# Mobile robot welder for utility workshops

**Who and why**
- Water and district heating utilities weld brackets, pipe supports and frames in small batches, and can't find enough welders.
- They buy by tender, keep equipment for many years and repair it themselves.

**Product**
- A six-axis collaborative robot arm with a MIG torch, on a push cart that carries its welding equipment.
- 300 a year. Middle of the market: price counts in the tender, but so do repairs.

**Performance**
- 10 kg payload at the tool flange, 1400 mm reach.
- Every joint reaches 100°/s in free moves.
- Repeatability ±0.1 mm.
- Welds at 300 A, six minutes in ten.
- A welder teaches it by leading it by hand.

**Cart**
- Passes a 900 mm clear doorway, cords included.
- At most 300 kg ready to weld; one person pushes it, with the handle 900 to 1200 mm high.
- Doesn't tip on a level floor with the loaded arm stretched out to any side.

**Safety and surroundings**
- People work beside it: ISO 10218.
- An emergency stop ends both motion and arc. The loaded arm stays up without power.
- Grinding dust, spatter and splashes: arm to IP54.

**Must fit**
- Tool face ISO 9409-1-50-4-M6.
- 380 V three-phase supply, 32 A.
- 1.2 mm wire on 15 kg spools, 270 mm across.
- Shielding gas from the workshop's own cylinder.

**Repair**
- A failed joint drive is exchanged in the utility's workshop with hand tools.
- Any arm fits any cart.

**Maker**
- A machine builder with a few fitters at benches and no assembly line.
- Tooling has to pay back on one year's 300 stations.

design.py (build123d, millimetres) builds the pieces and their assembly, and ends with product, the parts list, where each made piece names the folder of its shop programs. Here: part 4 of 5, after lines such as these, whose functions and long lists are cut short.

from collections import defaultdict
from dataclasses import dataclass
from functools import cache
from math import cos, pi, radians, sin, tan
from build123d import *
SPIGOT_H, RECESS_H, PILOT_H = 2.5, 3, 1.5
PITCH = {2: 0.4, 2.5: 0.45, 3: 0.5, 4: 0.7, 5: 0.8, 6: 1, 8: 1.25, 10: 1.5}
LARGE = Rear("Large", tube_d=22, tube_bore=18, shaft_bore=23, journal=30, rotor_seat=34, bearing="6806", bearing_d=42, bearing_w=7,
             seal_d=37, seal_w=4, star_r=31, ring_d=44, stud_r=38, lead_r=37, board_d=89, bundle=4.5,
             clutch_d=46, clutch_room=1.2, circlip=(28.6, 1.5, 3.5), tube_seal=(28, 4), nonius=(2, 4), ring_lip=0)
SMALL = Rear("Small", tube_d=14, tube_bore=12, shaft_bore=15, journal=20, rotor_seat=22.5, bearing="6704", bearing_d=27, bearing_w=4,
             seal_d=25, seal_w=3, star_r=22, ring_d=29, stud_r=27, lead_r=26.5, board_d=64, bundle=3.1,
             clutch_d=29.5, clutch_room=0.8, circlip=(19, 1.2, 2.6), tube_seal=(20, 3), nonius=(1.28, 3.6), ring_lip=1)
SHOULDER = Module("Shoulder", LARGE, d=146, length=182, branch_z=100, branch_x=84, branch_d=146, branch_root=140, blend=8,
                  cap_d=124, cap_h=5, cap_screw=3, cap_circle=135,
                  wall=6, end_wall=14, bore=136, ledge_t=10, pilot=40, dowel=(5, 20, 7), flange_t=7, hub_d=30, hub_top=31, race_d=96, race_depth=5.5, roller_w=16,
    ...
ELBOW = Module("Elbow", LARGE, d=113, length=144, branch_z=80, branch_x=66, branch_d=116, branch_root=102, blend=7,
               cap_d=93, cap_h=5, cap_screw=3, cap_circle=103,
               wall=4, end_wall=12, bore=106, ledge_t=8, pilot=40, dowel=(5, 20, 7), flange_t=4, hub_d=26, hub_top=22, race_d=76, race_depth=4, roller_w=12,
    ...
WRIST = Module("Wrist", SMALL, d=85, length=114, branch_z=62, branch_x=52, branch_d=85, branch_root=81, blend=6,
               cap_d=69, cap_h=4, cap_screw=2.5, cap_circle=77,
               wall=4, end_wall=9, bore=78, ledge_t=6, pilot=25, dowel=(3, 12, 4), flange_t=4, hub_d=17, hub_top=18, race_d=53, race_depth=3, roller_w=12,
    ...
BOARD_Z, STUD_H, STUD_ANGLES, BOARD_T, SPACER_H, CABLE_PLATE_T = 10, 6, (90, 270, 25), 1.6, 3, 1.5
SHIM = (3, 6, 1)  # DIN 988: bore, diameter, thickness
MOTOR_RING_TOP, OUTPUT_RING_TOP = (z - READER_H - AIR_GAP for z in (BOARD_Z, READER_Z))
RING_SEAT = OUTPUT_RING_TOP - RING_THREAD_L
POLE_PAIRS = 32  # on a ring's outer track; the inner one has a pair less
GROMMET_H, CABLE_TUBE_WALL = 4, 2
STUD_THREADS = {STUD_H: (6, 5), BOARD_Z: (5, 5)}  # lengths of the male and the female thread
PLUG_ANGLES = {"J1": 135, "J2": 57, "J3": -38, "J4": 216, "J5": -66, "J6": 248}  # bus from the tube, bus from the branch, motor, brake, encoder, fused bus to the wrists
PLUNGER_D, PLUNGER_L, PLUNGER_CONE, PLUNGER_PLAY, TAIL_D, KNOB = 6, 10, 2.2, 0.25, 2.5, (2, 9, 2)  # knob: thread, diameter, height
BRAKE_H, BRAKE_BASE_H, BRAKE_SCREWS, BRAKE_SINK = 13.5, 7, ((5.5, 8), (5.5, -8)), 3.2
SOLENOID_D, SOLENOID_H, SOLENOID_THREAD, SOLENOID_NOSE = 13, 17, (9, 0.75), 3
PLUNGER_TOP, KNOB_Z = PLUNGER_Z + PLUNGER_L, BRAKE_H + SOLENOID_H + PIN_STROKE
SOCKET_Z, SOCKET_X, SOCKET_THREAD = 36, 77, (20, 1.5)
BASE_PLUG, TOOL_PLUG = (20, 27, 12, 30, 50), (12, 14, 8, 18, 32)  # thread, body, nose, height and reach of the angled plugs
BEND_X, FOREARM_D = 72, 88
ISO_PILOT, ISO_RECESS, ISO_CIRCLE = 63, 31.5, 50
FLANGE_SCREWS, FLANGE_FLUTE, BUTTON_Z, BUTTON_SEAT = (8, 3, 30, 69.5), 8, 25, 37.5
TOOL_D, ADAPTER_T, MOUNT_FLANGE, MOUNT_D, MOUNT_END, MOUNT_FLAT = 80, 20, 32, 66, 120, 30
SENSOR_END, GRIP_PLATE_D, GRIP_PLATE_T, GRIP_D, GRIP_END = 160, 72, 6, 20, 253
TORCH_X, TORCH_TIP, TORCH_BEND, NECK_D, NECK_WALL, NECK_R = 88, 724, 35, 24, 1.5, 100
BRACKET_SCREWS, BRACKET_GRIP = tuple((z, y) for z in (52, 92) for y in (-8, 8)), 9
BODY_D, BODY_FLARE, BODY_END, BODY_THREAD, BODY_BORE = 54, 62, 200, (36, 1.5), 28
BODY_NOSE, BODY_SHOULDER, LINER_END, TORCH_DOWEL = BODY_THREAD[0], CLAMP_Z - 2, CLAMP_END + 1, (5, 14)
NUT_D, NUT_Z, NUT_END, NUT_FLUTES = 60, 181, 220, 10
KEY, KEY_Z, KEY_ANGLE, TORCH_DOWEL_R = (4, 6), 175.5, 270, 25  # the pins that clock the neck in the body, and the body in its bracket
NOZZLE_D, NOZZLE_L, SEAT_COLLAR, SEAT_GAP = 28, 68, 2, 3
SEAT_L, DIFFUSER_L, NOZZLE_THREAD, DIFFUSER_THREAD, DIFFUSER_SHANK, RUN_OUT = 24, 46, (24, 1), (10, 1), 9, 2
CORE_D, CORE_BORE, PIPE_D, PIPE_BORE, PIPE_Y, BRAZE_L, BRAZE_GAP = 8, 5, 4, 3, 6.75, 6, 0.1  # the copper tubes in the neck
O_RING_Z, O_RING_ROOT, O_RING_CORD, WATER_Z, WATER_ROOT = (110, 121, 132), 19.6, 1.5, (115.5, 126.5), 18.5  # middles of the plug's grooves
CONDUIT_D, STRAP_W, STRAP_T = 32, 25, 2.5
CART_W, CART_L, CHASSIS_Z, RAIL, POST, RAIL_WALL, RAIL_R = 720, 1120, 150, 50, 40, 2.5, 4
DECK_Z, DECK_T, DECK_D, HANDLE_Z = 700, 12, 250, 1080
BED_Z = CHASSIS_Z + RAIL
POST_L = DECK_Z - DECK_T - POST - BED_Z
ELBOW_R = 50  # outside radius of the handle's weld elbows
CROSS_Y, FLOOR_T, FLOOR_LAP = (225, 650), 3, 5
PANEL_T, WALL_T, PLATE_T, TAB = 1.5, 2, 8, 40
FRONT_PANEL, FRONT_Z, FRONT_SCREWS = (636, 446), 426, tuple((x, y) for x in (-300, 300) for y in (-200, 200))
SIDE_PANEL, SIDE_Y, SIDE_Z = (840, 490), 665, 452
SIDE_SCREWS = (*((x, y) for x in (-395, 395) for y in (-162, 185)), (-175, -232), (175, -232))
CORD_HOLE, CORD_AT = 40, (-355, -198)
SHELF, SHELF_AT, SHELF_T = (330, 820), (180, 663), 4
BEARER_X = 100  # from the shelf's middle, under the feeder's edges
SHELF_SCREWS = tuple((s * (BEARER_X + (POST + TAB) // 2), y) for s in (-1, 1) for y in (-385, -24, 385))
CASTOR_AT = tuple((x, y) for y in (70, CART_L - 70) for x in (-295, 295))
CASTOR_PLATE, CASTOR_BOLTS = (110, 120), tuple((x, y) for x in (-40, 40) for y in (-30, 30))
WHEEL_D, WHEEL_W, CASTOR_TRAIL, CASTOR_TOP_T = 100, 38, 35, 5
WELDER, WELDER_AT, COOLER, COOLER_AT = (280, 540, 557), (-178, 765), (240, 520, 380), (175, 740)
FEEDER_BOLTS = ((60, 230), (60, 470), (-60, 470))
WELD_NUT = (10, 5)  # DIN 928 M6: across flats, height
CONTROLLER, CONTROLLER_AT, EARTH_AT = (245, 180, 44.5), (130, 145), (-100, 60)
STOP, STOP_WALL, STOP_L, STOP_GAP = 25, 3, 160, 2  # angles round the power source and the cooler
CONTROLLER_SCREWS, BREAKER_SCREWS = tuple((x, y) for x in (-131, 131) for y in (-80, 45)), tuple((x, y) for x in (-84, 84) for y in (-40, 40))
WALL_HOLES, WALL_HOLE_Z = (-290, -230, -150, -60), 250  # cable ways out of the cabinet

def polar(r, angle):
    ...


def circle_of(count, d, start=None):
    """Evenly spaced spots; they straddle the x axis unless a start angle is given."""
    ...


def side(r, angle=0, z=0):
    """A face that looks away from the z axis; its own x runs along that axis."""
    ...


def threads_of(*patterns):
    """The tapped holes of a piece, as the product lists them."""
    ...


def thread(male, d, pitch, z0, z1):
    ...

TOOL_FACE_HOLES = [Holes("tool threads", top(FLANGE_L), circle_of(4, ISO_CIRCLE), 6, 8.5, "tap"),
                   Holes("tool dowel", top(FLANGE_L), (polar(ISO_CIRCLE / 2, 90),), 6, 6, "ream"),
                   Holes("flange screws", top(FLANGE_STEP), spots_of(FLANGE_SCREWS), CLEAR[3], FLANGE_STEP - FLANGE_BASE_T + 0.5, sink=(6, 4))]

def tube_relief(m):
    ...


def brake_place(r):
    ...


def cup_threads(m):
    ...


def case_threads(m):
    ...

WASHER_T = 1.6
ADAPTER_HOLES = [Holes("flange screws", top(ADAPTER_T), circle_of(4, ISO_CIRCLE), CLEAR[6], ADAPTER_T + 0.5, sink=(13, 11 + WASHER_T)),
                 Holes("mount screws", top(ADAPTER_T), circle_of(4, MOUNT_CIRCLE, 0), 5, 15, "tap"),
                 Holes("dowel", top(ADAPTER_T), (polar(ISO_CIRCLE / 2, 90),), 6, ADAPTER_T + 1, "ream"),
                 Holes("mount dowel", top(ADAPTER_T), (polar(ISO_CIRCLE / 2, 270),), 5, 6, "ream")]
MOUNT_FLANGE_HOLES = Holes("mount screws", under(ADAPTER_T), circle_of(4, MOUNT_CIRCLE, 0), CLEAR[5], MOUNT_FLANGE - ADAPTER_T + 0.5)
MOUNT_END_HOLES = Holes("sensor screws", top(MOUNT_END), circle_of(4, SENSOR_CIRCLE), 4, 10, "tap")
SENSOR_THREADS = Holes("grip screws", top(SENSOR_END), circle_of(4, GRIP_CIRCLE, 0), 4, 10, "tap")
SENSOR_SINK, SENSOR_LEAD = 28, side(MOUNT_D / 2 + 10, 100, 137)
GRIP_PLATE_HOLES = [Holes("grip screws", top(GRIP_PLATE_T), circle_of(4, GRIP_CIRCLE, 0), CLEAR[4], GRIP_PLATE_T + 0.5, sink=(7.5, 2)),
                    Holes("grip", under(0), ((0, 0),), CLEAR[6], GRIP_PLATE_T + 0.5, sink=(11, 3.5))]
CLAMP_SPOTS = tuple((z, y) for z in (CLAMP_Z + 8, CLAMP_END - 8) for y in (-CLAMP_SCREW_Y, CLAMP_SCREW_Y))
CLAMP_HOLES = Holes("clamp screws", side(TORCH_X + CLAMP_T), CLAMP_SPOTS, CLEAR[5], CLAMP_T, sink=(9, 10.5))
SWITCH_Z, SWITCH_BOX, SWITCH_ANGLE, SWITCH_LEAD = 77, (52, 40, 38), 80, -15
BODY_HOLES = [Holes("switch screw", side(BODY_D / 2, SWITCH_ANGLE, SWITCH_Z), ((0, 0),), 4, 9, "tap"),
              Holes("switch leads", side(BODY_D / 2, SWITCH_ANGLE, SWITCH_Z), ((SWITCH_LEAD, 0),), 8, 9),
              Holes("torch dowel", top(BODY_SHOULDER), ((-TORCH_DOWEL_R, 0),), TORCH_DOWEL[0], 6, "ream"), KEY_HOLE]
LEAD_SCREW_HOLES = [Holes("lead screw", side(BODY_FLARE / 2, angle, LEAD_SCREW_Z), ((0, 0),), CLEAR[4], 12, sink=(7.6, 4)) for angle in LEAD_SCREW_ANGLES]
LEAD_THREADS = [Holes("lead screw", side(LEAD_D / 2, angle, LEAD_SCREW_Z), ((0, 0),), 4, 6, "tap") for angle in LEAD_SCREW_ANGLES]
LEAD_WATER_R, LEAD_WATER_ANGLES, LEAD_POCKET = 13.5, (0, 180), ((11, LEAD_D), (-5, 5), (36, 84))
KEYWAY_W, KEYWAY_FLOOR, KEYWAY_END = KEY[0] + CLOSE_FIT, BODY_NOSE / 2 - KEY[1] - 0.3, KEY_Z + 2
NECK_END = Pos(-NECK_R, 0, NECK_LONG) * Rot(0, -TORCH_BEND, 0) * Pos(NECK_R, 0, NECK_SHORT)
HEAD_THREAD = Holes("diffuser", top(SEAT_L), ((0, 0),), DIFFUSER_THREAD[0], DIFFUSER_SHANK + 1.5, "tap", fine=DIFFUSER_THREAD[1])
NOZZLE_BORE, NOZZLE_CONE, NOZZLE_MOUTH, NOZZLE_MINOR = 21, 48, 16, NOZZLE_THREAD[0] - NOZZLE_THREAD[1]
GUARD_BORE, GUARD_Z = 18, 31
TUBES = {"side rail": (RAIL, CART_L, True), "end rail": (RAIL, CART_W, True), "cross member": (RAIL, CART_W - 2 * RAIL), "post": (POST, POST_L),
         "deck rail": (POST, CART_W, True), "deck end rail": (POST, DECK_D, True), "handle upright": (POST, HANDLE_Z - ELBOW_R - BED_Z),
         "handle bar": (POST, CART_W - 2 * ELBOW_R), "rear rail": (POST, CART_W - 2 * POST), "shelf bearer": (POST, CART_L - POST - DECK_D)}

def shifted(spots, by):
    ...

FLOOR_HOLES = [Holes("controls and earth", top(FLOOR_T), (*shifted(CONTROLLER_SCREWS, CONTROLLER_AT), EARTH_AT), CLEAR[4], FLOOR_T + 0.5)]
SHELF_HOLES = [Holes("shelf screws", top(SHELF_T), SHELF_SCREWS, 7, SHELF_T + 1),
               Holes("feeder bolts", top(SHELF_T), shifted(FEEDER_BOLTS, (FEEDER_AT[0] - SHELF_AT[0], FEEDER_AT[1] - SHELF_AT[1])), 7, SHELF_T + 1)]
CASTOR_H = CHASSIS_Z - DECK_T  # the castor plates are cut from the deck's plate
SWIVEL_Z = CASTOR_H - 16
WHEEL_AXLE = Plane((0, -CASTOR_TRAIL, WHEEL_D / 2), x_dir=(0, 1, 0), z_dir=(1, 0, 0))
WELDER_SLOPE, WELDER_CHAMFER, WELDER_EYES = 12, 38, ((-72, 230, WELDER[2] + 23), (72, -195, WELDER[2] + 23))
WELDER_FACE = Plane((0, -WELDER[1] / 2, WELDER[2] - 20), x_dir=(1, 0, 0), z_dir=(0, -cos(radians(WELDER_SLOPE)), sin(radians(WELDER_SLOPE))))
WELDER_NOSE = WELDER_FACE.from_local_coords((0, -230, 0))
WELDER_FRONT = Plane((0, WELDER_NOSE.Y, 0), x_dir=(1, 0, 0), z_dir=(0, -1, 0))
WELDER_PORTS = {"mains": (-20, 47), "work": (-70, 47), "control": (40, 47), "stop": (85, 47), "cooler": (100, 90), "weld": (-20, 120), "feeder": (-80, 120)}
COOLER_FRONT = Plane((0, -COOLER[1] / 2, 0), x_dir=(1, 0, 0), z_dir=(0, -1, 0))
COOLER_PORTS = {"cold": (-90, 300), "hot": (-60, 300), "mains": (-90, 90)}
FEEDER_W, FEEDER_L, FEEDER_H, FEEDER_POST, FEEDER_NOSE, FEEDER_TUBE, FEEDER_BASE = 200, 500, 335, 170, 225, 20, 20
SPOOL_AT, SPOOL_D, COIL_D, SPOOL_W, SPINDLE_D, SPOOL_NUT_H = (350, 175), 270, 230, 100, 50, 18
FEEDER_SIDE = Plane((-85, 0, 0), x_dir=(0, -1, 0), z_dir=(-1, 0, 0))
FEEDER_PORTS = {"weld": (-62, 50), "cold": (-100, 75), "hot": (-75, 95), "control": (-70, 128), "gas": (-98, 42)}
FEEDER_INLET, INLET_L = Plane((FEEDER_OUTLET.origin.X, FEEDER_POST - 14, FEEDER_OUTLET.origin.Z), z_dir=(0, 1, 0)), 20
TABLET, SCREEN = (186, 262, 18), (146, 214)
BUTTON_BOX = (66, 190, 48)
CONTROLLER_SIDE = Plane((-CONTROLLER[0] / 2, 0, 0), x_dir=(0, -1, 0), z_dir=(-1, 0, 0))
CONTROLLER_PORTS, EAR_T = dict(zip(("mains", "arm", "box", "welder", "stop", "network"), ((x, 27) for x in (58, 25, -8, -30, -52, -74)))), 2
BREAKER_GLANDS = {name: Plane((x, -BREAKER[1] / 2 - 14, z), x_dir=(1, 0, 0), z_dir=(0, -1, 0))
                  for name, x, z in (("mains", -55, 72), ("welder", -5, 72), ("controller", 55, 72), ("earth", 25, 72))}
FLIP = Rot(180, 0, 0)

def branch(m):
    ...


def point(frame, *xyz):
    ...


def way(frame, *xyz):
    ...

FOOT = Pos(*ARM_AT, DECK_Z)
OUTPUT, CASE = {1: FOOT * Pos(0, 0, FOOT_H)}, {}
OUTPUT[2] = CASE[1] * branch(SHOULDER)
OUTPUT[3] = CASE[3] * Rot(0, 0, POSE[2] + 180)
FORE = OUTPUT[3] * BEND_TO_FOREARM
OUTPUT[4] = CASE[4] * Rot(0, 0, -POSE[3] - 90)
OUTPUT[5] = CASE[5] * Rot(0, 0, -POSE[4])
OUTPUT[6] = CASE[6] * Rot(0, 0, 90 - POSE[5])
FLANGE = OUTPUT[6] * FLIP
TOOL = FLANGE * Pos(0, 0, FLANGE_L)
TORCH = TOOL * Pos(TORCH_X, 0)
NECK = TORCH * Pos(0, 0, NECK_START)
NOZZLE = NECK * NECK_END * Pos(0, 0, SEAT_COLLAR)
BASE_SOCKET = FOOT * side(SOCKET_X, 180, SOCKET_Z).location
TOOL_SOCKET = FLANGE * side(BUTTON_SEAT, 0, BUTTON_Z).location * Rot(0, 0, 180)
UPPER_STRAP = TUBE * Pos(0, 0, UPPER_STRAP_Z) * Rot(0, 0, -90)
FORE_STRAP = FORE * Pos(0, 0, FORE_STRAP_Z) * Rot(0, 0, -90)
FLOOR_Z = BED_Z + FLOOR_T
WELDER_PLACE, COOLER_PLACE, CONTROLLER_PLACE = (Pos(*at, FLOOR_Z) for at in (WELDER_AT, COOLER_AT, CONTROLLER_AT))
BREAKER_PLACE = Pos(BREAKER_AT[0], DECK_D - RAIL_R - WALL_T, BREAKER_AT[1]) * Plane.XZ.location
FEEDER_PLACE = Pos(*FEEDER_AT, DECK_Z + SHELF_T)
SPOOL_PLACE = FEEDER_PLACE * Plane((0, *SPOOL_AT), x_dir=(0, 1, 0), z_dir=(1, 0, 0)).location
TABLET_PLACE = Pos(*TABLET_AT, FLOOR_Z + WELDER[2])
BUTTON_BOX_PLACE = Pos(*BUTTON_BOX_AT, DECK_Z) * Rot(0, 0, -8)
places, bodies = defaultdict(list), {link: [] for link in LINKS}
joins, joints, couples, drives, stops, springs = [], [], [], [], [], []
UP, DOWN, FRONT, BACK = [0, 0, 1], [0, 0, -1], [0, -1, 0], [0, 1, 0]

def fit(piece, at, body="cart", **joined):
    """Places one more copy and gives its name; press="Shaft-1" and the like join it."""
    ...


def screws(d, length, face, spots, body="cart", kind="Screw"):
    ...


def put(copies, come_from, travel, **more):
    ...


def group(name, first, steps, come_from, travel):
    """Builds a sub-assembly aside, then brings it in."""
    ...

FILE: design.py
def tool_steps():
    out, back, across, body = way(TOOL, 0, 0, 1), way(TOOL, 0, 0, -1), way(TOOL, 1, 0, 0), "flange"
    ahead, switch, grip = way(NOZZLE, 0, 0, 1), TORCH * Pos(0, 0, SWITCH_Z) * Rot(0, 0, SWITCH_ANGLE), TOOL * Pos(0, 0, SENSOR_END)
    sunk = TOOL * Pos(0, 0, ADAPTER_T - ADAPTER_HOLES[0].sink[1])
    stack = [fit("Dowel 6x16", TOOL * Pos(*TOOL_FACE_HOLES[1].spots[0], -6), body, press="Tool flange-1"), fit("Adapter plate", TOOL, body),
             [fit("Washer M6", sunk * Pos(*at), body) for at in circle_of(4, ISO_CIRCLE)], screws(6, 16, sunk * Pos(0, 0, WASHER_T), circle_of(4, ISO_CIRCLE), body),
             fit("Dowel 5x12", TOOL * Pos(*ADAPTER_HOLES[3].spots[0], ADAPTER_T - 6), body, press="Adapter plate-1"), fit("Tool mount", TOOL, body),
             screws(5, 25, TOOL * Pos(0, 0, MOUNT_FLANGE), MOUNT_FLANGE_HOLES.spots, body), fit("Force sensor", TOOL, body),
             screws(4, 20, TOOL * Pos(0, 0, SENSOR_END - SENSOR_SINK), MOUNT_END_HOLES.spots, body)]
    stub = [put(fit("Teaching grip", grip * Pos(0, 0, GRIP_PLATE_T), body), out, 20), put(fit("Button screw M6x10", grip * Pos(0, 0, GRIP_PLATE_HOLES[1].sink[1]) * FLIP, body), back, 20)]
    handle = [*group("grip", fit("Grip plate", grip, body), stub, out, 20),
              put(screws(4, 12, grip * Pos(0, 0, GRIP_PLATE_T - GRIP_PLATE_HOLES[0].sink[1]), SENSOR_THREADS.spots, body), out, 130)]
    # The neck comes whole, with its nut, from the maker of the torch lead, who nests and silver-solders its tubes straight and bends them together.
    tube, plug, head = fit("Torch neck", NECK, body), fit("Neck plug", TORCH, body), fit("Torch head", NOZZLE, body)
    ferrule, jacket, seat = fit("Neck ferrule", TORCH, body, solder=tube), fit("Water jacket", NOZZLE, body, solder=head), fit("Nozzle seat", NECK * NECK_END, body)
    pipes = [fit(name, NECK * Pos(0, y), body, solder=[plug, head]) for name, y in (("Torch core", 0), ("Water pipe", PIPE_Y), ("Water pipe", -PIPE_Y))]
    neck = [tube, plug, head, ferrule, jacket, seat, *pipes, fit("Neck sleeve", NECK, body), fit("Torch nut", TORCH, body),
            fit("Plug insulator", TORCH, body, glue=[plug, ferrule]), fit("Head insulator", NOZZLE, body, glue=[jacket, tube, seat])]
    bracket, clamp, nozzle = fit("Torch bracket", TOOL, body), fit("Torch clamp", TOOL, body), fit("Gas nozzle", NOZZLE, body)
    swan = [put(fit("Gas diffuser", NOZZLE, body), ahead, 30), put(fit("Contact tip", NOZZLE * Pos(0, 0, DIFFUSER_L), body), ahead, 20),
            *group("nozzle", nozzle, [put(fit("Spatter guard", NOZZLE, body, glue=nozzle), way(NOZZLE, 0, 0, -1), 55)], ahead, 80),
            *(put(fit("Plug O-ring", TORCH * Pos(0, 0, z), body), back, 45) for z in O_RING_Z[::-1])]
    shell, key = fit("Torch body", TORCH, body), TORCH * side(KEYWAY_FLOOR + 0.15, KEY_ANGLE, KEY_Z).location
    lead_screws = [TORCH * hole.face.offset(-hole.sink[1]).location for hole in LEAD_SCREW_HOLES]
    torch = [put(fit("Dowel 4x6", key, body, press=shell), way(key, 0, 0, 1), 15),
             put(fit("Ceramic dowel", TORCH * Pos(-TORCH_DOWEL_R, 0, BODY_SHOULDER - BODY_HOLES[2].depth), body, glue=shell), out, 70),
             put(fit("Clamp liner", TORCH, body, glue=shell, clamp=clamp), out, 70),
             put(fit("Lead socket", TORCH, body), back, 150), *(put(screws(4, 12, at, ((0, 0),), body), way(at, 0, 0, 1), 20) for at in lead_screws),
             put(fit("Inching switch", switch, body), way(switch, 1, 0, 0), 20),
             put(screws(4, 12, switch * side(SWITCH_BOX[2] - 6).location, ((0, 0),), body), way(switch, 1, 0, 0), 20)]
    return [*(put(copies, out, 130) for copies in stack), *handle, put(bracket, across, 30),
            put(screws(6, 16, TOOL * side(MOUNT_FLAT + BRACKET_GRIP).location, BRACKET_SCREWS, body), across, 60),
            put(fit("Tool plug", TOOL_SOCKET, body), across, 20), {"group": "torch", "steps": [{"put": [shell]}, *torch]},
            {"put": ["@torch"], "path": [[8 * v for v in back], [120 * v for v in across]]}, put(clamp, across, 40),
            put(screws(5, 30, TOOL * CLAMP_HOLES.face.offset(-CLAMP_HOLES.sink[1]).location, CLAMP_SPOTS, body), across, 50), *group("neck", neck, swan, out, 110)]


def along(start, direction, outer):
    return Plane(start, x_dir=outer, z_dir=direction).location


def panel_face(x):
    return along((x, SIDE_Y, SIDE_Z), (1, 0, 0), BACK)


FRONT_FACE = along((0, 0, FRONT_Z), FRONT, (1, 0, 0))
WALL_FACE = along((0, DECK_D - RAIL_R, FLOOR_Z), FRONT, (1, 0, 0))


def frame_steps():
    """The frame is MIG welded in a jig, then powder coated."""
    half, right, low, high = CART_W / 2, (1, 0, 0), CHASSIS_Z + RAIL / 2, DECK_Z - DECK_T - POST / 2
    post_x, rear_y = half - POST / 2, CART_L - POST / 2
    sides = [fit("Side rail", along((s * (half - RAIL / 2), 0, low), BACK, (s, 0, 0))) for s in (-1, 1)]
    ends = [fit("End rail", along((-half, y, low), right, outer), weld=sides) for y, outer in ((RAIL / 2, FRONT), (CART_L - RAIL / 2, BACK))]
    cross = [fit("Cross member", along((RAIL - half, y, low), right, UP), weld=sides) for y in CROSS_Y]
    plates = [fit("Castor plate", Pos(*at, CASTOR_H), weld=[sides[at[0] > 0], ends[at[1] > CART_L / 2]]) for at in CASTOR_AT]
    posts = [fit("Post", along((s * post_x, y, BED_Z), UP, (s, 0, 0)), weld=sides[s > 0]) for y in (POST / 2, DECK_D - POST / 2) for s in (-1, 1)]
    chevrons = [fit("Chevron panel", along((s * (half - RAIL_R - WALL_T), DECK_D / 2, BED_Z + POST_L / 2), (s, 0, 0), BACK), weld=posts[s > 0]) for s in (-1, 1)]
    rails = [fit("Deck rail", along((-half, y, high), right, outer), weld=pair) for y, outer, pair in ((POST / 2, FRONT, posts[:2]), (DECK_D - POST / 2, BACK, posts[2:]))]
    end_rails = [fit("Deck end rail", along((s * post_x, 0, high), BACK, (s, 0, 0)), weld=rails) for s in (-1, 1)]
    uprights = [fit("Handle upright", along((s * post_x, rear_y, BED_Z), UP, (s, 0, 0)), weld=sides[s > 0]) for s in (-1, 1)]
    elbows = [fit("Handle elbow", along((s * (half - ELBOW_R), rear_y, HANDLE_Z - ELBOW_R), UP, (s, 0, 0)), weld=uprights[s > 0]) for s in (-1, 1)]
    bar = fit("Handle bar", along((ELBOW_R - half, rear_y, HANDLE_Z - POST / 2), right, UP), weld=elbows)
    rear = fit("Rear rail", along((POST - half, rear_y, DECK_Z - POST / 2), right, UP), weld=uprights)
    bearers = [fit("Shelf bearer", along((SHELF_AT[0] + x, DECK_D, DECK_Z - POST / 2), BACK, UP), weld=[rear, rails[1]]) for x in (-BEARER_X, BEARER_X)]
    shelf_tabs = [fit("Panel tab", Pos(*at, DECK_Z - PLATE_T), weld=bearers[at[0] > SHELF_AT[0]]) for at in shifted(SHELF_SCREWS, SHELF_AT)]
    sill = fit("Rear rail", along((POST - half, rear_y, BED_Z + POST / 2), right, BACK), weld=uprights)
    tabs = [fit("Panel tab", FRONT_FACE * Pos(x, y, -PLATE_T), weld=posts[x > 0]) for x, y in FRONT_SCREWS]
    steps = [{"put": [sides[0]]}, put(ends, UP, 60), put(cross, UP, 60), put(sides[1], UP, 60), put(plates, DOWN, 20),
             put(fit("Floor", Pos(0, 0, BED_Z), weld=sides), UP, 20), put(posts, UP, 20), put(uprights, UP, 20), put(chevrons, UP, POST_L),
             put(fit("Cabinet wall", WALL_FACE, weld=posts[2:]), UP, POST_L), put(rails, UP, 20), put(end_rails, UP, 60),
             put(fit("Deck", Pos(0, 0, DECK_Z - DECK_T), weld=rails), UP, 20), put([rear, sill], BACK, 60), put(bearers, UP, 60), put(shelf_tabs, UP, 20),
             put(elbows, UP, 20), put(bar, UP, 60), put(tabs, FRONT, 20)]
    for s, x in ((-1, -half), (1, half - PLATE_T)):
        carriers = [posts[2 + (s > 0)]] * 2 + [uprights[s > 0]] * 2 + [sides[s > 0]] * 2
        steps.append(put([fit("Panel tab", panel_face(x) * Pos(*at), weld=on) for at, on in zip(SIDE_SCREWS, carriers)], [s, 0, 0], 20))
    for (x, y), (w, length, _), nose in ((WELDER_AT, WELDER, -WELDER_NOSE.Y), (COOLER_AT, COOLER, COOLER[1] / 2)):
        for angle, reach in ((0, w / 2), (90, length / 2), (180, w / 2), (270, nose)):
            at = Pos(x, y) * Rot(0, 0, angle) * Pos(reach + STOP_GAP, 0) * Rot(90, 0, 0)
            z, on = (BED_Z, sides[0]) if at.position.X < RAIL - half else (FLOOR_Z, "Floor-1")
            steps.append(put(fit("Stop angle", Pos(0, 0, z) * at, weld=on), UP, 40))
    return steps


def castor_steps():
    steps = []
    for k, at in enumerate(CASTOR_AT, 1):
        place, fork, wheel = Pos(*at), f"castor {k}", f"wheel {k}"
        unit = [fit("Castor top", place), fit("Castor fork", place, fork), fit("Castor wheel", place * WHEEL_AXLE.location, wheel)]
        steps += [put(unit, DOWN, 20), put(screws(8, 16, Pos(*at, CASTOR_H - CASTOR_TOP_T) * FLIP, CASTOR_BOLTS), DOWN, 20)]
    return steps

def list_castors():
    for k, at in enumerate(CASTOR_AT, 1):
        joints.append({"name": f"castor {k}", "type": "hinge", "on": "cart", "moves": f"castor {k}", "at": [*at, SWIVEL_Z], "axis": UP})
        joints.append({"name": f"wheel {k}", "type": "hinge", "on": f"castor {k}", "moves": f"wheel {k}", "at": point(Pos(*at), *WHEEL_AXLE.origin), "axis": [1, 0, 0]})


def list_spool():
    joints.append({"name": "spool", "type": "hinge", "on": "cart", "moves": "spool", "at": point(SPOOL_PLACE, 0, 0, 0), "axis": [-1, 0, 0], "holds_by": ["Spool hub-1", "Feeder frame-1"]})


def equipment_steps():
    shelf = Pos(*SHELF_AT, DECK_Z)
    breaker = [put(fit("Breaker", BREAKER_PLACE), FRONT, DECK_D + 40), put(screws(4, 12, BREAKER_PLACE * Pos(0, 0, EAR_T), BREAKER_SCREWS), FRONT, DECK_D),
               put([fit("Lock nut M4", BREAKER_PLACE * Pos(*at, -WALL_T) * FLIP) for at in BREAKER_SCREWS], BACK, 20)]
    grommets = [fit("Panel grommet", WALL_FACE * Pos(x, WALL_HOLE_Z - FLOOR_Z), snap="Cabinet wall-1") for x in WALL_HOLES]
    # The nuts under the floor are reached between the front castor plates and the first cross member.
    lock_nuts = [{"put": [fit("Lock nut M4", Pos(x, y, BED_Z) * FLIP)], "path": [[0, 0, -RAIL / 2], [0, CROSS_Y[0] - 60 - y, 0], [0, 0, -CHASSIS_Z]]} for x, y in FLOOR_HOLES[0].spots]
    board = fit("Shelf", shelf)
    nuts = [fit("Weld nut M6", shelf * Pos(*at), weld=board) for at in SHELF_HOLES[1].spots]
    feeder = [fit("Feeder frame", FEEDER_PLACE), fit("Feeder drive", FEEDER_PLACE), fit("Feeder inlet guide", FEEDER_PLACE * FEEDER_INLET.location), fit("Spool hub", SPOOL_PLACE, "spool")]
    return [put(grommets, FRONT, 20), *breaker, {"put": [fit("Controller", CONTROLLER_PLACE)], "path": [[0, 0, 60], [0, -DECK_D, 0]]},
            put(screws(4, 12, Pos(0, 0, FLOOR_Z + EAR_T), shifted(CONTROLLER_SCREWS, CONTROLLER_AT)), UP, 90), put(fit("Earth lock washer", Pos(*EARTH_AT, FLOOR_Z)), UP, 20),
            put(fit("Earth stud", Pos(*EARTH_AT, FLOOR_Z + 1.8)), UP, 20), *lock_nuts,
            {"put": [fit("Water cooler", COOLER_PLACE, rests="Floor-1")], "path": [[0, 0, POST + 5], [0, 700, 0]]},
            put([fit("Power source", WELDER_PLACE, rests="Floor-1"), fit("Power source panel", WELDER_PLACE * WELDER_FACE.location)], UP, 900),
            *group("shelf", board, [put(nuts, DOWN, 10)], UP, 20), put(screws(6, 10, shelf * Pos(0, 0, SHELF_T), SHELF_SCREWS, kind="Button screw"), UP, 20),
            put(feeder, UP, 400), put(screws(6, 30, FEEDER_PLACE * Pos(0, 0, FEEDER_BASE), FEEDER_BOLTS), UP, 40),
            put(fit("Wire spool", SPOOL_PLACE, "spool"), [1, 0, 0], 130), put(fit("Spool nut", SPOOL_PLACE * Pos(0, 0, SPOOL_W / 2), "spool"), [1, 0, 0], 30)]


def finishing_steps():
    steps = []
    for s in (-1, 1):
        outer, outward = s * (CART_W / 2 + PANEL_T), [s, 0, 0]
        face, turn = panel_face(min(outer, s * CART_W / 2)), FLIP if s < 0 else Rot()
        panel = fit("Side panel", face)
        heads = [fit("Button screw M6x10", panel_face(outer) * Pos(*at) * turn) for at in SIDE_SCREWS]
        grommet = fit("Panel grommet", panel_face(outer) * Pos(*CORD_AT) * turn * Pos(0, 0, -WALL_T), snap=panel)
        steps += [put(copies, outward, 20) for copies in (panel, heads, grommet, fit("Side name plate", panel_face(outer) * turn, glue=panel))]
    for name, at, link, tube in (("Upper", UPPER_STRAP, "upper arm", "Upper tube-1"), ("Forearm", FORE_STRAP, "forearm", "Forearm tube-1")):
        steps += [{"put": [fit(f"{name} strap", at, link, tie=tube)], "in_place": "tied"},
                  put([fit(f"{name} {piece}", at, link) for piece in ("holder swivel", "conduit holder")], way(at, 1, 0, 0), 20)]
    tablet = [fit("Tablet", TABLET_PLACE, rests="Power source-1"), fit("Tablet screen", TABLET_PLACE * Pos(0, 0, TABLET[2] - 2))]
    box = [fit("Button box", BUTTON_BOX_PLACE, rests="Deck-1"), fit("Stop button", BUTTON_BOX_PLACE * Pos(0, 66, BUTTON_BOX[2]))]
    front = fit("Front panel", FRONT_FACE)  # closes the cabinet once it is wired
    return steps + [put(tablet, UP, 60), put(box, UP, 60), put(front, FRONT, 20), put(screws(6, 10, FRONT_FACE * Pos(0, 0, PANEL_T), FRONT_SCREWS, kind="Button screw"), FRONT, 20),
                    put(fit("Front name plate", FRONT_FACE * Pos(0, 0, PANEL_T), glue=front), FRONT, 20)]


# ================================================================ What each piece is made of, or bought as
# The foundry treats the castings to T6 before they are machined; their process sheets leave that out
CAST, ALUMINIUM, STEEL, SHAFT_STEEL, SHEET, BRASS = "aluminium A356", "aluminium 6061-T6", "mild steel S235", "steel C45", "steel DC01", "brass C360"
WHITE, ORANGE, RED, BLACK, WELDER_RED = "#e9e8e2 paint", "#ee5a1c paint", "#b5230f paint", "#232425 paint", "#c9401c paint"
pieces = {}


def made(name, material, finish, **more):
    pieces[name] = {"folder": name.lower().replace(" ", "_"), "material": material, "finish": finish, **more}


def bought(name, sold_as, material, finish, grams, **more):
    pieces[name] = {"bought": sold_as, "material": material, "finish": finish, "grams": grams, **more}


def list_pieces():
    # Gear makers supply the roller bearing, its seal, the circular spline's flange and the wave generator's hub to the robot maker's drawing
    # Estimated grams of roller bearing (inner, outer), gear (flexspline, circular spline, wave generator) and motor (stator, rotor).
    for m, g in ((SHOULDER, (760, 820, 215, 660, 820, 1710, 560)), (ELBOW, (350, 360, 130, 280, 400, 650, 158)), (WRIST, (170, 225, 33, 108, 42, 220, 52))):
        made(f"{m.name} housing", CAST, WHITE)
        made(f"{m.name} cap", ALUMINIUM, WHITE)
        made(f"{m.name} cap ring", ALUMINIUM, ORANGE)
        made(f"{m.name} cap gasket", "rubber NBR", "black rubber")
        for piece in ("output flange", "cable tube", "rotor shaft"):
            made(f"{m.name} {piece}", SHAFT_STEEL, "blackened steel")
        for piece in ("gear spacer", "bearing plate", "motor can"):
            made(f"{m.name} {piece}", ALUMINIUM, "aluminium")
        roller = f"crossed roller bearing {m.hub_d}x{m.bore}x{m.roller_w}, sealed, with mounting holes"
        gear = f"strain wave reducer, cup type, size {m.gear}, {m.ratio}:1"
        motor = f"frameless servo motor {m.stator_d}x{m.stack_l}, 48 V, {m.motor_nm} N m, {m.motor_amps} A"
        bought(f"{m.name} roller bearing inner", roller, "steel", "steel", g[0], threads=threads_of(cup_threads(m)))
        bought(f"{m.name} roller bearing outer", roller, "steel", "steel", g[1], threads=threads_of(case_threads(m)))
        for piece, grams in zip(("flexspline", "circular spline", "wave generator"), g[2:5]):
            bought(f"{m.name} {piece}", gear, "steel", "steel", grams)
        bought(f"{m.name} stator", motor, "steel", "copper", g[5])
        bought(f"{m.name} rotor", motor, "steel", "nickel", g[6])
        bought(f"{m.name} output seal", f"rotary lip seal NBR {m.flange_d}x{m.seal_seat}x{m.flange_t - 1}", "rubber NBR", "black rubber", m.flange_t ** 2 // 4)
        r, (t, free, newtons) = m.rear, m.clutch_spring
        bought(f"{m.name} clutch spring", f"disc spring {r.ring_d}x{r.journal + 0.4}x{t}, {free} high, {newtons} N at {r.clutch_room}", "spring steel", "blackened steel",
               round((r.ring_d ** 2 - r.journal ** 2) * t / 165, 1), flexible=True)
        pieces[f"{m.name} cable tube"]["threads"] = [thread(True, *r.ring_thread, m.deck + OUTPUT_RING_TOP, tube_relief(m)[2])]
    for r, size in ((LARGE, 3), (SMALL, 1)):
        made(f"{r.name} brake star", "wear steel 450 HB", "blackened steel")
        made(f"{r.name} clutch plate", "phosphor bronze", "bronze")
        bought(f"{r.name} circlip", f"circlip DIN 471 {r.journal}x{r.circlip[1]}", "spring steel", "blackened steel", 0.3 + size, flexible=True)
        bought(f"{r.name} tube seal", f"rotary lip seal NBR {r.tube_d}x{r.tube_seal[0]}x{r.tube_seal[1]}", "rubber NBR", "black rubber", 0.5 + size / 2)
        made(f"{r.name} drive board", "FR4", "green")
        made(f"{r.name} encoder board", "FR4", "green")
        made(f"{r.name} cable plate", "aluminium 5052-H32", "aluminium")
        ball = f"ball bearing {r.bearing}-2RS {r.journal}x{r.bearing_d}x{r.bearing_w}"
        bought(f"{r.name} ball bearing inner", ball, "steel", "steel", 3 * size)
        bought(f"{r.name} ball bearing outer", ball, "steel", "steel", 5 * size)
        bought(f"{r.name} shaft seal", f"rotary lip seal NBR {r.journal}x{r.seal_d}x{r.seal_w}", "rubber NBR", "black rubber", size)
        bought(f"{r.name} wave spring", f"wave spring washer for a {r.bearing_d} mm bearing", "spring steel", "steel", 0.5 * size, flexible=True)
        for piece, bore in (("motor", r.journal), ("output", r.tube_d)):
            bought(f"{r.name} {piece} encoder ring", f"magnetic nonius encoder ring {r.ring_d} mm, bore {bore}, {POLE_PAIRS} pairs of {r.nonius[0]} mm poles", "steel", "#3a3632 plastic", 6 * size)
        pieces[f"{r.name} output encoder ring"]["threads"] = [thread(False, *r.ring_thread, RING_SEAT, OUTPUT_RING_TOP)]
        bought(f"{r.name} grommet", f"split cable grommet {r.tube_bore}x{r.bundle}", "rubber EPDM", "black rubber", 0.4 * size)
    made("Brake bracket", "alloy steel 42CrMo4", "blackened steel")
    made("Brake pin", "alloy steel 42CrMo4", "blackened steel")
    made("Brake spring", "spring steel", "steel")
    bought("Solenoid", "tubular pull solenoid 13x17, 48 V, 24 W for 0.1 s to pull in (2 N at 2.5 mm), 1.5 W holding (4 N)", "steel", "zinc steel", 12,
           threads=[thread(True, *SOLENOID_THREAD, BRAKE_H, BRAKE_H - SOLENOID_NOSE)])
    bought("Solenoid plunger", "soft-iron cone plunger 6 mm with tail and anti-stick facing, supplied loose with its coil", "steel", "nickel", 2.3, threads=[thread(True, KNOB[0], PITCH[KNOB[0]], KNOB_Z + KNOB[2], KNOB_Z)])
    bought("Release knob", "flat knurled nut DIN 467 M2, aluminium", "aluminium", "aluminium", 0.33, threads=[thread(False, KNOB[0], PITCH[KNOB[0]], 0, KNOB[2])])
    for name, height in (("Stud", STUD_H), ("Long stud", BOARD_Z)):
        male, female = STUD_THREADS[height]
        bought(name, f"hexagon spacer stud M3x{height}, male and female", "brass", "brass", round(0.17 * height, 1),
               threads=[thread(True, 3, PITCH[3], 0, -male), thread(False, 3, PITCH[3], height, height - female)])
    bought("Spacer", "spacer sleeve 3.2x5x3", "brass", "brass", 0.3)
    bought("Encoder shim", f"shim rings DIN 988 {SHIM[0]}x{SHIM[1]}, a pack of 0.1 to 1.9 mm chosen at assembly", "steel", "steel", 0.16)

    for name in ("Foot", "Upper tube", "Elbow bend"):
        made(name, CAST, WHITE)
    for name in ("Forearm tube", "Forearm end ring", "Torch body"):
        made(name, ALUMINIUM, WHITE)
    for name in ("Flange base", "Tool flange", "Tool mount", "Grip plate", "Teaching grip", "Torch bracket", "Torch clamp"):
        made(name, ALUMINIUM, "anodised aluminium")
    bought("Forearm grommet", f"split cable grommet {SMALL.tube_bore}x{LARGE.bundle}", "rubber EPDM", "black rubber", 0.4)
    made("End board", "FR4", "green")
    made("Collar", "rubber EPDM", "#85878a rubber")
    made("Light ring", "acrylic", "#9aa6ff plastic")
    made("Light ring gasket", "rubber NBR", "black rubber")
    made("Adapter plate", ALUMINIUM, "black anodised aluminium")
    made("Clamp liner", "phenolic laminate", "black plastic")
    bought("Ceramic dowel", f"zirconia locating pin {TORCH_DOWEL[0]}x{TORCH_DOWEL[1]}, f7", "ceramic", "white plastic", 1.6)
    pieces["Torch body"]["threads"] = [thread(True, *BODY_THREAD, BODY_END, NUT_Z - 2)]
    neck = f"long water-cooled swan neck for a MIG robot torch, 350 A, {TORCH_BEND} degrees, with insulated nozzle seat and union nut"
    for name, material, finish, grams in (("Torch neck", "stainless steel 304", "chrome", 402), ("Neck ferrule", "stainless steel 304", "stainless steel", 100),
                                          ("Torch core", "copper", "copper", 148), ("Water pipe", "copper", "copper", 27), ("Water jacket", "copper", "copper", 6),
                                          ("Neck plug", BRASS, "brass", 126), ("Torch head", BRASS, "brass", 44), ("Plug insulator", "phenolic laminate", "black plastic", 8),
                                          ("Neck sleeve", "glass fibre", "#d8d2bc plastic", 25), ("Head insulator", "mica", "#d8d2bc plastic", 6.5)):
        bought(name, neck, material, finish, grams)
    pieces["Torch head"]["threads"] = threads_of(HEAD_THREAD)
    bought("Torch nut", neck, ALUMINIUM, "#b3261e paint", 190, threads=[thread(False, *BODY_THREAD, NUT_Z, BODY_END + 1)])
    bought("Nozzle seat", neck, BRASS, "brass", 33, threads=[thread(True, *NOZZLE_THREAD, SEAT_COLLAR + SEAT_L, SEAT_COLLAR + RUN_OUT)])
    made("Gas diffuser", BRASS, "brass", threads=[thread(True, *DIFFUSER_THREAD, SEAT_L - DIFFUSER_SHANK, SEAT_L - RUN_OUT)])
    made("Gas nozzle", BRASS, "brass", threads=[thread(False, *NOZZLE_THREAD, 0, SEAT_L + RUN_OUT)])
    bought("Contact tip", "MIG contact tip M6x28 for 1.2 mm wire", "copper", "copper", 11, threads=[thread(True, 6, 1, 0, -7)])
    bought("Spatter guard", f"alumina tube {NOZZLE_BORE}x{GUARD_BORE}x{NOZZLE_CONE - GUARD_Z}", "ceramic", "white plastic", 5.5)
    bought("Plug O-ring", f"O-ring 19x{O_RING_CORD} EPDM", "rubber EPDM", "black rubber", 0.15)
    bought("Lead socket", "neck socket of a water-cooled MIG torch lead, 350 A", "PA6-GF30", "black plastic", 330, threads=threads_of(*LEAD_THREADS))
    bought("Inching switch", "wire inching switch box 24 V", "PA6-GF30", "#2b2e30 plastic", 45)
    bought("Force sensor", "six-axis force sensor 200 N, 24 V, RS-485", "aluminium", "anodised aluminium", 330, threads=threads_of(SENSOR_THREADS))
    bought("Teach button", "push button 12 mm, IP65, with leads", "stainless steel", "stainless steel", 7, threads=[thread(True, 12, 1, 0, -7)])
    for name, sold_as, (d, pitch), nose, finish, grams in (("Tool", "M12 8-pole", (12, 1), TOOL_PLUG[2], "black plastic", 15), ("Base", "M23 6-pole 20 A", SOCKET_THREAD, BASE_PLUG[2], "#d5d6d2 paint", 90)):
        bought(f"{name} socket", f"panel socket {sold_as}, with leads", "brass", "nickel", grams, threads=[thread(True, d, pitch, 0, -9), thread(True, d, pitch, 3 + nose, 3)])
        bought(f"{name} plug", f"angled plug {sold_as}", "zinc", finish, grams, threads=[thread(False, d, pitch, 3, 3 + nose)])
    for name, d in (("Upper", 113), ("Forearm", FOREARM_D)):
        bought(f"{name} strap", f"conduit holder {CONDUIT_D} mm with strap for a {d} mm arm", "rubber", "#303234 rubber", 20)
        bought(f"{name} conduit holder", pieces[f"{name} strap"]["bought"], "PA6", "#4a4b4c plastic", 25)
        bought(f"{name} holder swivel", pieces[f"{name} strap"]["bought"], "aluminium", "aluminium", 35)

    for name in (*(tube.capitalize() for tube in TUBES), "Floor", "Castor plate", "Panel tab", "Chevron panel", "Cabinet wall", "Stop angle"):
        made(name, STEEL, BLACK)
    made("Deck", STEEL, "#4a4b4a paint")
    made("Shelf", STEEL, RED)
    for name in ("Front", "Side"):
        made(f"{name} panel", SHEET, RED)
        made(f"{name} name plate", "acrylic", "#c47a6c plastic")
    bought("Handle elbow", f"weld elbow for square tube {POST}x{POST}x{RAIL_WALL}", STEEL, BLACK, 135)
    bought("Weld nut M6", "square weld nut DIN 928 M6", STEEL, RED, 3, threads=[thread(False, 6, PITCH[6], 0, -WELD_NUT[1])])
    pieces["Lock nut M4"] = {"bought": "ISO10511 M4", "finish": "zinc steel"}
    bought("Panel grommet", f"edge grommet for a {CORD_HOLE} mm hole", "rubber EPDM", "black rubber", 3)
    for piece, material, finish, grams in (("top", "steel", "zinc steel", 420), ("fork", "steel", "zinc steel", 620), ("wheel", "TPU", "#3b342d plastic", 380)):
        bought(f"Castor {piece}", f"swivel castor {WHEEL_D} mm with total-lock brake, 150 kg", material, finish, grams)
    source = "MIG/MAG power source 350 A, 380 V, with a two-channel stop input that cuts its inverter and the feeder's supply"
    feeder, tablet, box = "four-roll MIG feeder unit 24 V 120 W with spool brake", "rugged tablet 10 inch", "button box with two-channel emergency stop"
    bought("Power source", source, "steel", WELDER_RED, 44000)
    bought("Power source panel", source, "PC", "#23282a plastic", 1000)
    bought("Water cooler", "torch water cooler 220 V 260 W, filled", "steel", BLACK, 16000)
    bought("Feeder frame", feeder, "steel", WELDER_RED, 5750)
    bought("Spool hub", feeder, "PA6", "black plastic", 250, threads=[thread(True, SPINDLE_D, 3, SPOOL_W / 2 + SPOOL_NUT_H, SPOOL_W / 2 - 6)])
    bought("Feeder drive", feeder, "aluminium", "#303234 paint", 4500)
    bought("Feeder inlet guide", feeder, "PA6", "black plastic", 4)
    bought("Wire spool", f"D{SPOOL_D} spool of 1.2 mm ER70S-6, 15 kg", "steel", "black plastic", 15500)
    bought("Spool nut", f"hub nut for a {SPINDLE_D} mm spool spindle", "PA6", "black plastic", 40, threads=[thread(False, SPINDLE_D, 3, 0, SPOOL_NUT_H)])
    bought("Tablet", tablet, "PC", "black plastic", 800)
    bought("Tablet screen", tablet, "glass", "#7fa3d8 plastic", 100)
    bought("Button box", box, "ABS", "#dcb42c plastic", 470)
    bought("Stop button", box, "ABS", "red plastic", 20)
    bought("Controller", "robot controller 220 V with safety relay and braking resistor, 48 V 2 kW output; electronic fuse set to 10 A, passing 25 A for 2 s, off at once above",
           "steel", "zinc steel", 2500)
    bought("Breaker", "breaker box 380 V with cable glands: four-pole 32 A main breaker with lockable handle, 10 A branch breaker", "PA6 V0", "light grey plastic", 1100)
    bought("Earth lock washer", "toothed lock washer DIN 6798 A 4.3", "spring steel", "zinc steel", 0.2)
    # The earth stud is a screw with a lock nut, on a bare spot of the floor; it holds nothing but the earth wire.
    pieces["Earth stud"], pieces["Washer M6"] = {"bought": "ISO4762 M4x12", "finish": "zinc steel"}, {"bought": "ISO7089 M6", "finish": "zinc steel"}
    for name in places:
        for kind, standard, finish in (("Screw ", "ISO4762 ", "blackened steel"), ("Button screw ", "ISO7380 ", "stainless steel"), ("Dowel ", "ISO2338 ", "steel")):
            if name.startswith(kind):
                pieces[name] = {"bought": name.replace(kind, standard), "finish": finish}


# ================================================================ Wiring
BUS = (("+48V", "red"), ("+48V", "red"), ("GND", "black"), ("GND", "black"), ("CANH", "yellow"), ("CANL", "green"))
ENCODER_LINK = (("+5V", "red"), ("GND", "black"), ("SCK", "yellow"), ("MISO", "green"), ("MOSI", "blue"), ("CS_OUT", "white"))
TOOL_PORT = (("+24V", "brown"), ("GND", "blue"), ("RS485A", "white"), ("RS485B", "black"), ("DI0", "grey"), ("DI1", "pink"), ("DO0", "yellow"), ("DO1", "green"))
WELD_CABLE = ("70 mm2 welding cable H01N2-D", 16, 270)  # 350 A for 60% of the time heats like 270 A; it bears 355 A, and 285 A in the tied pack
FREE = {"Large motor": [67], "Large brake": [28], "Large encoder": [55], "Small motor": [55], "Small brake": [20], "Small encoder": [45],
        "foot bus": [100, 183, 53], "base bus": [133, 183, 53], "upper arm bus": [128, 580, 98], "forearm bus": [55, 131, 595, 80],
        "first wrist bus": [42, 105, 85], "second wrist bus": [42, 105, 85], "flange bus": [42, 105, 43], "tool port": [45], "drag button": [62],
        "record button": [60], "force sensor": [225], "inching switch": [72], "mains": [1645], "earth": [375], "controller mains": [345],
        "welder mains": [530], "work lead": [720], "arm": [860], "button box": [840], "welder control": [310], "welder stop": [255], "tablet": [1490],
        "hose pack": [330, 290, 450, 490, 730, 295, 920, 945, 415, 400], "cooler mains": [235], "gas": [1425]}  # free lengths between the ends and holds of each harness, in turn


def end(on, by, frame, **more):
    """An end that leaves `frame` along its z."""
    return {"on": on, "by": by, "at": point(frame, 0, 0, 0), "out": way(frame, 0, 0, 1), "row": way(frame, 1, 0, 0), **more}


def port(unit, by, place, face, spot, proud, **more):
    return end(f"{unit}-1", by, place * face.location * Pos(*spot, proud), **more)


def plug(board, ref, **more):
    return {"board": board, "ref": ref, **more}


def grip(grommet, frame):
    return {"by": grommet, "at": point(frame, 0, 0, GROMMET_H / 2), "along": way(frame, 0, 0, 1), "after": grommet}


def harness(name, ends, runs, holds=None, like=None, **more):
    """Writes the free lengths into the runs; harnesses that are `like` each other share theirs."""
    lengths = iter(FREE.get(like or name, ()))

    def measured(via):
        return [x for k, item in enumerate(via) for x in ([item, next(lengths, 0)] if isinstance(item, str) and k < len(via) - 1 else [item])]

    return {"name": name, "ends": ends, "holds": holds or {}, "runs": [{**run, "via": measured(run["via"])} if isinstance(run, dict) else measured(run) for run in runs], **more}


def pin_to_pin(nets, size, amps):
    return [[net, f"a.{k}", f"b.{k}", f"{size} {colour}", amps] for k, (net, colour) in enumerate(nets, 1)]


def lead(name, a, b, points=(), **more):
    return harness(name, {"a": a, "b": b}, [["a", *points, "b"]], **more)


def cable(kind, d, amps, nets=(), between=("a", "b"), first_pin=1, **own_amps):
    cores = [[net, str(k), str(k), colour, 0 if net == "PE" else 0.1 if net[:2] in ("CA", "RS") else own_amps.get(net, amps)] for k, (net, colour) in enumerate(nets, first_pin)]
    return {"kind": kind, "d": d, "from": between[0], "to": between[1], **({"cores": cores} if cores else {"amps": amps})}


def joint_leads(j):
    """Motor, brake and output encoder, each to its own plug on the drive board."""
    m, r, large = j.m, j.rear, j.rear is LARGE
    winding = j.case * Pos(r.lead_r, 0, m.stack_z + m.stack_l + m.overhang) * Rot(0, 0, 90)
    coil = j.deck * brake_place(r) * side(SOLENOID_D / 2, 90, BRAKE_H + SOLENOID_H - 2).location
    arch = [point(j.deck, r.lead_r, 0, 4), point(j.deck, r.lead_r, -1.5, 20), point(j.deck, *polar(r.stud_r + 2, PLUG_ANGLES["J3"] / 2), 37 if large else 29)]
    return [lead(f"{j.axis} motor", end(j.stator, "lead", winding, pitch=2 if large else 1.2), plug(j.board, "J3", fitted_in_place=True), arch, like=f"{r.name} motor", after=j.plate_grommet,
                 wires=pin_to_pin((("U", "red"), ("V", "yellow"), ("W", "blue")), "AWG16 PTFE" if large else "AWG22 PTFE", m.motor_amps)),
            lead(f"{j.axis} brake", end(j.solenoid, "lead", coil, pitch=1), plug(j.board, "J4"), like=f"{r.name} brake", after=j.plate_grommet,
                 wires=pin_to_pin((("+48V_BRAKE", "red"), ("BRAKE", "black")), "AWG26 PTFE", 0.5)),
            lead(f"{j.axis} encoder", plug(j.reader, "J1"), plug(j.board, "J5"), [point(j.deck, *polar(0.7 * r.stud_r, -42), 31)], like=f"{r.name} encoder", after=j.plate_grommet,
                 wires=pin_to_pin(ENCODER_LINK, "AWG30 PTFE", 0.05))]


def tube_way(j, ref="J1"):
    """From the drive board through the hollow shaft: points and holds. The wires twist between the two grommets."""
    return ([point(j.deck, *polar(j.rear.stud_r / 2, PLUG_ANGLES[ref]), 38 if j.rear is LARGE else 32.5), f"plate {j.n}", f"output {j.n}"],
            {f"plate {j.n}": grip(j.plate_grommet, j.case * Pos(0, 0, j.grip_z)), f"output {j.n}": grip(j.output_grommet, j.output * Pos(0, 0, -SPIGOT_H))},
            plug(j.board, ref, fitted_in_place=True, after=j.plate_grommet))


def branch_way(j):
    """From the drive board down past the motor can into the housing's branch."""
    m, beside = j.m, j.m.can_d / 2 + 3.5
    points = [point(j.deck, *polar(j.rear.stud_r + 5, PLUG_ANGLES["J2"] / 2), 35 if j.rear is LARGE else 30), point(j.deck, beside, 2, BOARD_Z + 2), point(j.case, beside + 2, 0, m.branch_z + 5)]
    holds = {f"way {j.n}": grip(j.way_grommet, j.case * branch(m) * Pos(0, 0, -RECESS_H - GROMMET_H))} if j.n in (2, 3, 4) else {}
    return [*points, *holds], holds, plug(j.board, "J2", fitted_in_place=True, after=j.plate_grommet)


def bus_links(j):
    """Power and the twisted CAN pair run from board to board. Each bus goes in with its first grommet, while its link is open; the later pieces are threaded
    over its tails, whose contacts go into their plugs once the boards are in. The wrists hang on the elbow board's fused plug."""
    socket = [point(FOOT, -25, 0, SOCKET_Z + 2), point(FOOT, 0, 0, 62)], {}, end("Base socket-1", "lead", BASE_SOCKET * Pos(0, 0, -9) * FLIP, pitch=2.4)
    last = [point(FLANGE, -8, 0, 29), point(FLANGE, 0, 0, 16)], {}, plug("End board-1", "J1", fitted_in_place=True, after="End board-1")
    links = (("foot", socket, tube_way(j[1]), "AWG18 PTFE", 5, j[1].output_grommet), ("base", branch_way(j[1]), tube_way(j[2]), "AWG18 PTFE", 4.5, j[2].output_grommet),
             ("upper arm", branch_way(j[2]), branch_way(j[3]), "AWG18 PTFE", 3, j[2].way_grommet),
             ("forearm", tube_way(j[3], "J6"), branch_way(j[4]), "AWG22 silicone", 2, j[3].output_grommet),
             ("first wrist", tube_way(j[4]), branch_way(j[5]), "AWG22 PTFE", 1.5, j[4].output_grommet),
             ("second wrist", tube_way(j[5]), branch_way(j[6]), "AWG22 PTFE", 1, j[5].output_grommet), ("flange", tube_way(j[6]), last, "AWG24 PTFE", 0.35, j[6].output_grommet))
    for name, a, b, power, amps, after in links:
        between = [point(OUTPUT[3], 18, 0, -44), point(FORE, 0, 0, 40)] if name == "forearm" else []
        poles = [("+48V_WRISTS>+48V" if (name, net) == ("forearm", "+48V") else "+48V>+48V_IN" if (name, net) == ("flange", "+48V") else net, colour) for net, colour in BUS[:4]]
        runs, (mm2, d) = [["a", *a[0], *b[0][::-1], "b"]], (0.34, 2.1) if power.startswith("AWG18") else (0.08, 1.2)
        if name in ("upper arm", "forearm"):
            runs = [["a", *a[0]], {"via": [a[0][-1], *between, b[0][-1]], "cover": "braid"}, [*b[0][::-1], "b"]]
        yield harness(f"{name} bus", {"a": a[2], "b": b[2]}, runs, {**a[1], **b[1]}, after=after, wires=pin_to_pin(poles, power, amps),
                      cables=[cable(f"2x{mm2} twisted pair robot cable", d, 0.1, BUS[4:], first_pin=5)])


def tool_leads():
    body, switch = "End board-1", TORCH * Rot(0, 0, SWITCH_ANGLE)
    yield lead("tool port", plug(body, "J2"), end("Tool socket-1", "lead", TOOL_SOCKET * Pos(0, 0, -9) * FLIP * Rot(0, 0, 90), pitch=1), [point(FLANGE, 12, 14, 27)],
               after=body, wires=pin_to_pin(TOOL_PORT, "AWG28 PTFE", 0.3))
    for k, (net, ref, angle) in enumerate((("DRAG", "J3", 90), ("RECORD", "J4", 270)), 1):
        back = FLANGE * side(BUTTON_SEAT - 12, angle, BUTTON_Z).location * FLIP
        yield lead(f"{net.lower()} button", plug(body, ref), end(f"Teach button-{k}", "lead", back, pitch=1), after=body, wires=pin_to_pin(((net, "white"), ("GND", "black")), "AWG28 PTFE", 0.01))
    yield lead("force sensor", end("Tool socket-1", "M12 8", TOOL_SOCKET * side(TOOL_PLUG[4], 90, TOOL_PLUG[3]).location, drawn="Tool plug-1"), end("Force sensor-1", "lead", TOOL * SENSOR_LEAD.location),
               [point(TOOL, *at) for at in ((38, 52, 0), (12, 50, 45), (-24, 52, 98), (-24, 62, 130))], cables=[cable("4x0.14 screened cable", 3.5, 0.2, TOOL_PORT[:4])])
    yield lead("inching switch", end("Inching switch-1", "solder", switch * side(BODY_D / 2, 0, SWITCH_Z + SWITCH_LEAD).location * FLIP, pitch=1),
               end("Lead socket-1", "lead", switch * Pos(15, 0, LEAD_POCKET[2][0]) * Rot(0, 0, 90), pitch=1), [point(switch, 16, 0, SWITCH_Z + SWITCH_LEAD - 3)],
               after="Lead socket-1", wires=pin_to_pin((("INCH", "white"), ("INCH_COM", "black")), "AWG26 PTFE", 0.05))


def through_wall(hole, dx=0, dz=0):
    """Two points that lead a cable out of the cabinet."""
    return [[WALL_HOLES[hole] + dx, y, WALL_HOLE_Z + dz] for y in (DECK_D - 15, DECK_D + 5)]

def cart_cables():
    """On a welding cable "lead" stands for its bayonet plug, and "M12 5" for the welder's own control plugs"""
    three_phase = (("L1", "brown"), ("L2", "black"), ("L3", "grey"), ("PE", "green-yellow"), ("N", "blue"))
    side_y, side_z, left = SIDE_Y + CORD_AT[0], SIDE_Z + CORD_AT[1], -CART_W / 2

    def controller(name, by):
        return port("Controller", by, CONTROLLER_PLACE, CONTROLLER_SIDE, CONTROLLER_PORTS[name], 4)

    def welder(name, by, **more):
        return port("Power source", by, WELDER_PLACE, WELDER_FRONT, WELDER_PORTS[name], 12, **more)

    def feeder(name, by, **more):
        return port("Feeder drive", by, FEEDER_PLACE, FEEDER_SIDE, FEEDER_PORTS[name], 4, **more)

    def breaker(name):
        return end("Breaker-1", "lead", BREAKER_PLACE * BREAKER_GLANDS[name].location, pitch=3)

    def outside(at, out):
        return {"by": "open", "at": at, "out": out}

    yield lead("mains", breaker("mains"), outside([-900, 1130, 8], [0.88, -0.47, 0]),
               [[-288, 150, 330], *through_wall(0), [left + 5, side_y, side_z + 8], [left - 70, side_y + 60, 200], [-440, 600, 40], [-470, 860, 8], [-650, 995, 8]],
               cables=[cable("5x6 rubber cable", 18, 18, three_phase, L1=26, N=9)])
    yield lead("earth", breaker("earth"), end("Earth stud-1", "ring M4", Pos(*EARTH_AT, FLOOR_Z + 1) * side(0, 180).location), wires=[["PE", "a.1", "b.1", "4 mm2 green-yellow"]])
    yield lead("controller mains", breaker("controller"), controller("mains", "C13"), cables=[cable("3x1.5 cable", 8, 9, (("L", "brown"), ("N", "blue"), ("PE", "green-yellow")))])
    yield lead("welder mains", breaker("welder"), welder("mains", "lead", pitch=3), [[-232, 150, 330], *through_wall(1)], cables=[cable("4x6 rubber cable", 16, 18, three_phase[:4])])
    # The work lead is led in bare through the side panel's grommet, beside the mains cord, and then clamped in its terminal
    yield lead("work lead", welder("work", "screw"), outside([-330, 60, 7], [-0.3, 0.95, 0]),
               [[-265, side_y + 25, side_z - 9], [left + 5, side_y, side_z - 9], [left - 60, side_y + 10, 170], [-415, 290, 40], [-380, 200, 7]], cables=[cable(*WELD_CABLE)])
    yield lead("arm", controller("arm", "M23 6"), end("Base socket-1", "M23 6", BASE_SOCKET * side(BASE_PLUG[4], 90, BASE_PLUG[3]).location, drawn="Base plug-1"),
               [[-130, 145, 240], *through_wall(2, -8, 3), [-165, 330, 340], [-190, 335, 640], [-190, 270, 730]], cables=[cable("4x1.5 + 2x0.34 screened cable", 10, 5, BUS)])
    yield lead("button box", controller("box", "M12 8"), end("Button box-1", "lead", BUTTON_BOX_PLACE * side(BUTTON_BOX[1] / 2 + 14, 90, BUTTON_BOX[2] / 2).location, pitch=1),
               [[-120, 175, 250], *through_wall(2, 6, 8), [-150, 295, 330], [-290, 350, 560], [-300, 365, 690]],
               cables=[cable("8x0.25 cable", 6, 0.1, tuple(zip(("24V", "0V", "STOP1", "STOP1_BACK", "STOP2", "STOP2_BACK", "KEYS_A", "KEYS_B"), (colour for _, colour in TOOL_PORT))))])
    yield lead("welder control", controller("welder", "M12 5"), welder("control", "M12 5"), [[-115, 190, 235], *through_wall(2, 6, -8)], cables=[cable("screened CANopen cable", 6, 0.1)])
    yield lead("welder stop", controller("stop", "M12 4"), welder("stop", "M12 4"), [[-75, 205, 238], *through_wall(3, 0, -9), [-75, 330, 243]],
               cables=[cable("4x0.34 cable", 5, 0.1, (("ARC_STOP1", "brown"), ("ARC_STOP1_BACK", "white"), ("ARC_STOP2", "blue"), ("ARC_STOP2_BACK", "black")))])
    yield lead("tablet", controller("network", "RJ45"), end("Tablet-1", "RJ45", TABLET_PLACE * side(TABLET[0] / 2, 0, TABLET[2] / 2).location * Pos(0, 90)),
               [*through_wall(3), [-20, 400, 260], [-12, 600, 560], [-10, 800, 720], [20, 930, 750], [-25, 945, 825], [-55, 900, 785], [-10, 800, 790], [-20, 690, 772]],
               cables=[cable("green Cat6 cable", 5, 0.3)])

    # Weld current, feeder control and cooling water run as one tied pack along the power source to the feeder.
    loop = [[55, 830, 745], [60, 775, 835], [62, 845, 925], [64, 915, 835], [45, 840, 735], [15, 720, 760]]
    yield harness("hose pack", {"weld": welder("weld", "lead"), "feed": welder("feeder", "M12 5"), "weld in": feeder("weld", "lead"), "feed in": feeder("control", "M12 5"),
                                **{name: port("Water cooler", "fitting", COOLER_PLACE, COOLER_FRONT, COOLER_PORTS[name], 12) for name in ("cold", "hot")},
                                **{f"{name} in": feeder(name, "fitting") for name in ("cold", "hot")}},
                  [["weld", [-222, 372, 392], "front"], ["feed", "front"], ["cold", [0, 400, 480], "front"], ["hot", [10, 385, 480], "front"],
                   {"via": ["front", [-338, 585, 680], [-340, 900, 762], [-315, 975, 782], "eye", [-100, 1005, 782], "rear"], "cover": "white ties"},
                   ["rear", *loop, "cold in"], ["rear", *([x - 14, y, z + 12] for x, y, z in loop), "hot in"], ["rear", [-5, 760, 760], "weld in"], ["rear", [-10, 740, 830], "feed in"]],
                  {"front": {"at": [-300, 430, 560], "along": [-0.5, 0.3, 0.8]}, "eye": {"by": "Power source-1", "at": point(WELDER_PLACE, *WELDER_EYES[0]), "along": [1, 0, 0]},
                   "rear": {"at": [10, 950, 760], "along": [0.4, -0.9, 0]}},
                  cables=[cable(*WELD_CABLE, between=("weld", "weld in")), cable("feeder control cable", 7, 4, between=("feed", "feed in")),
                          cable("blue PU hose 10x7", 10, 0, between=("cold", "cold in")), cable("red PU hose 10x7", 10, 0, between=("hot", "hot in"))])
    # Shielding gas comes over the cart's back from the workshop's cylinder to the feeder's valve
    yield lead("gas", feeder("gas", "fitting"), outside([-150, 1290, 5], [0.9, -0.44, 0]),
               [[38, 715, 715], [30, 900, 709], [30, 1100, 712], [30, 1160, 620], [25, 1165, 150], [-20, 1215, 10]], cables=[cable("black PU hose 8x5", 8, 0)])
    yield lead("cooler mains", welder("cooler", "C13"), port("Water cooler", "lead", COOLER_PLACE, COOLER_FRONT, COOLER_PORTS["mains"], 12, pitch=2), [[0, 410, 300]],
               cables=[cable("3x0.75 cable", 6.5, 1.2, (("L", "brown"), ("N", "blue"), ("PE", "green-yellow")))])


def list_harnesses(j):
    return [*(h for each in j.values() for h in joint_leads(each)), *bus_links(j), *tool_leads(), *({**h, "after": "Button box-1"} for h in cart_cables())]


def welding_wire():
    """From the underside of the spool to the feeder's inlet guide"""
    return {"d": 1.2, "finish": "copper", "through": [["cart", point(FEEDER_PLACE, -SPOOL_W / 4, SPOOL_AT[0], SPOOL_AT[1] - COIL_D / 2 - 0.6), FRONT],
                                                      ["cart", point(FEEDER_PLACE * FEEDER_INLET.location, 0, 0, INLET_L), FRONT]]}
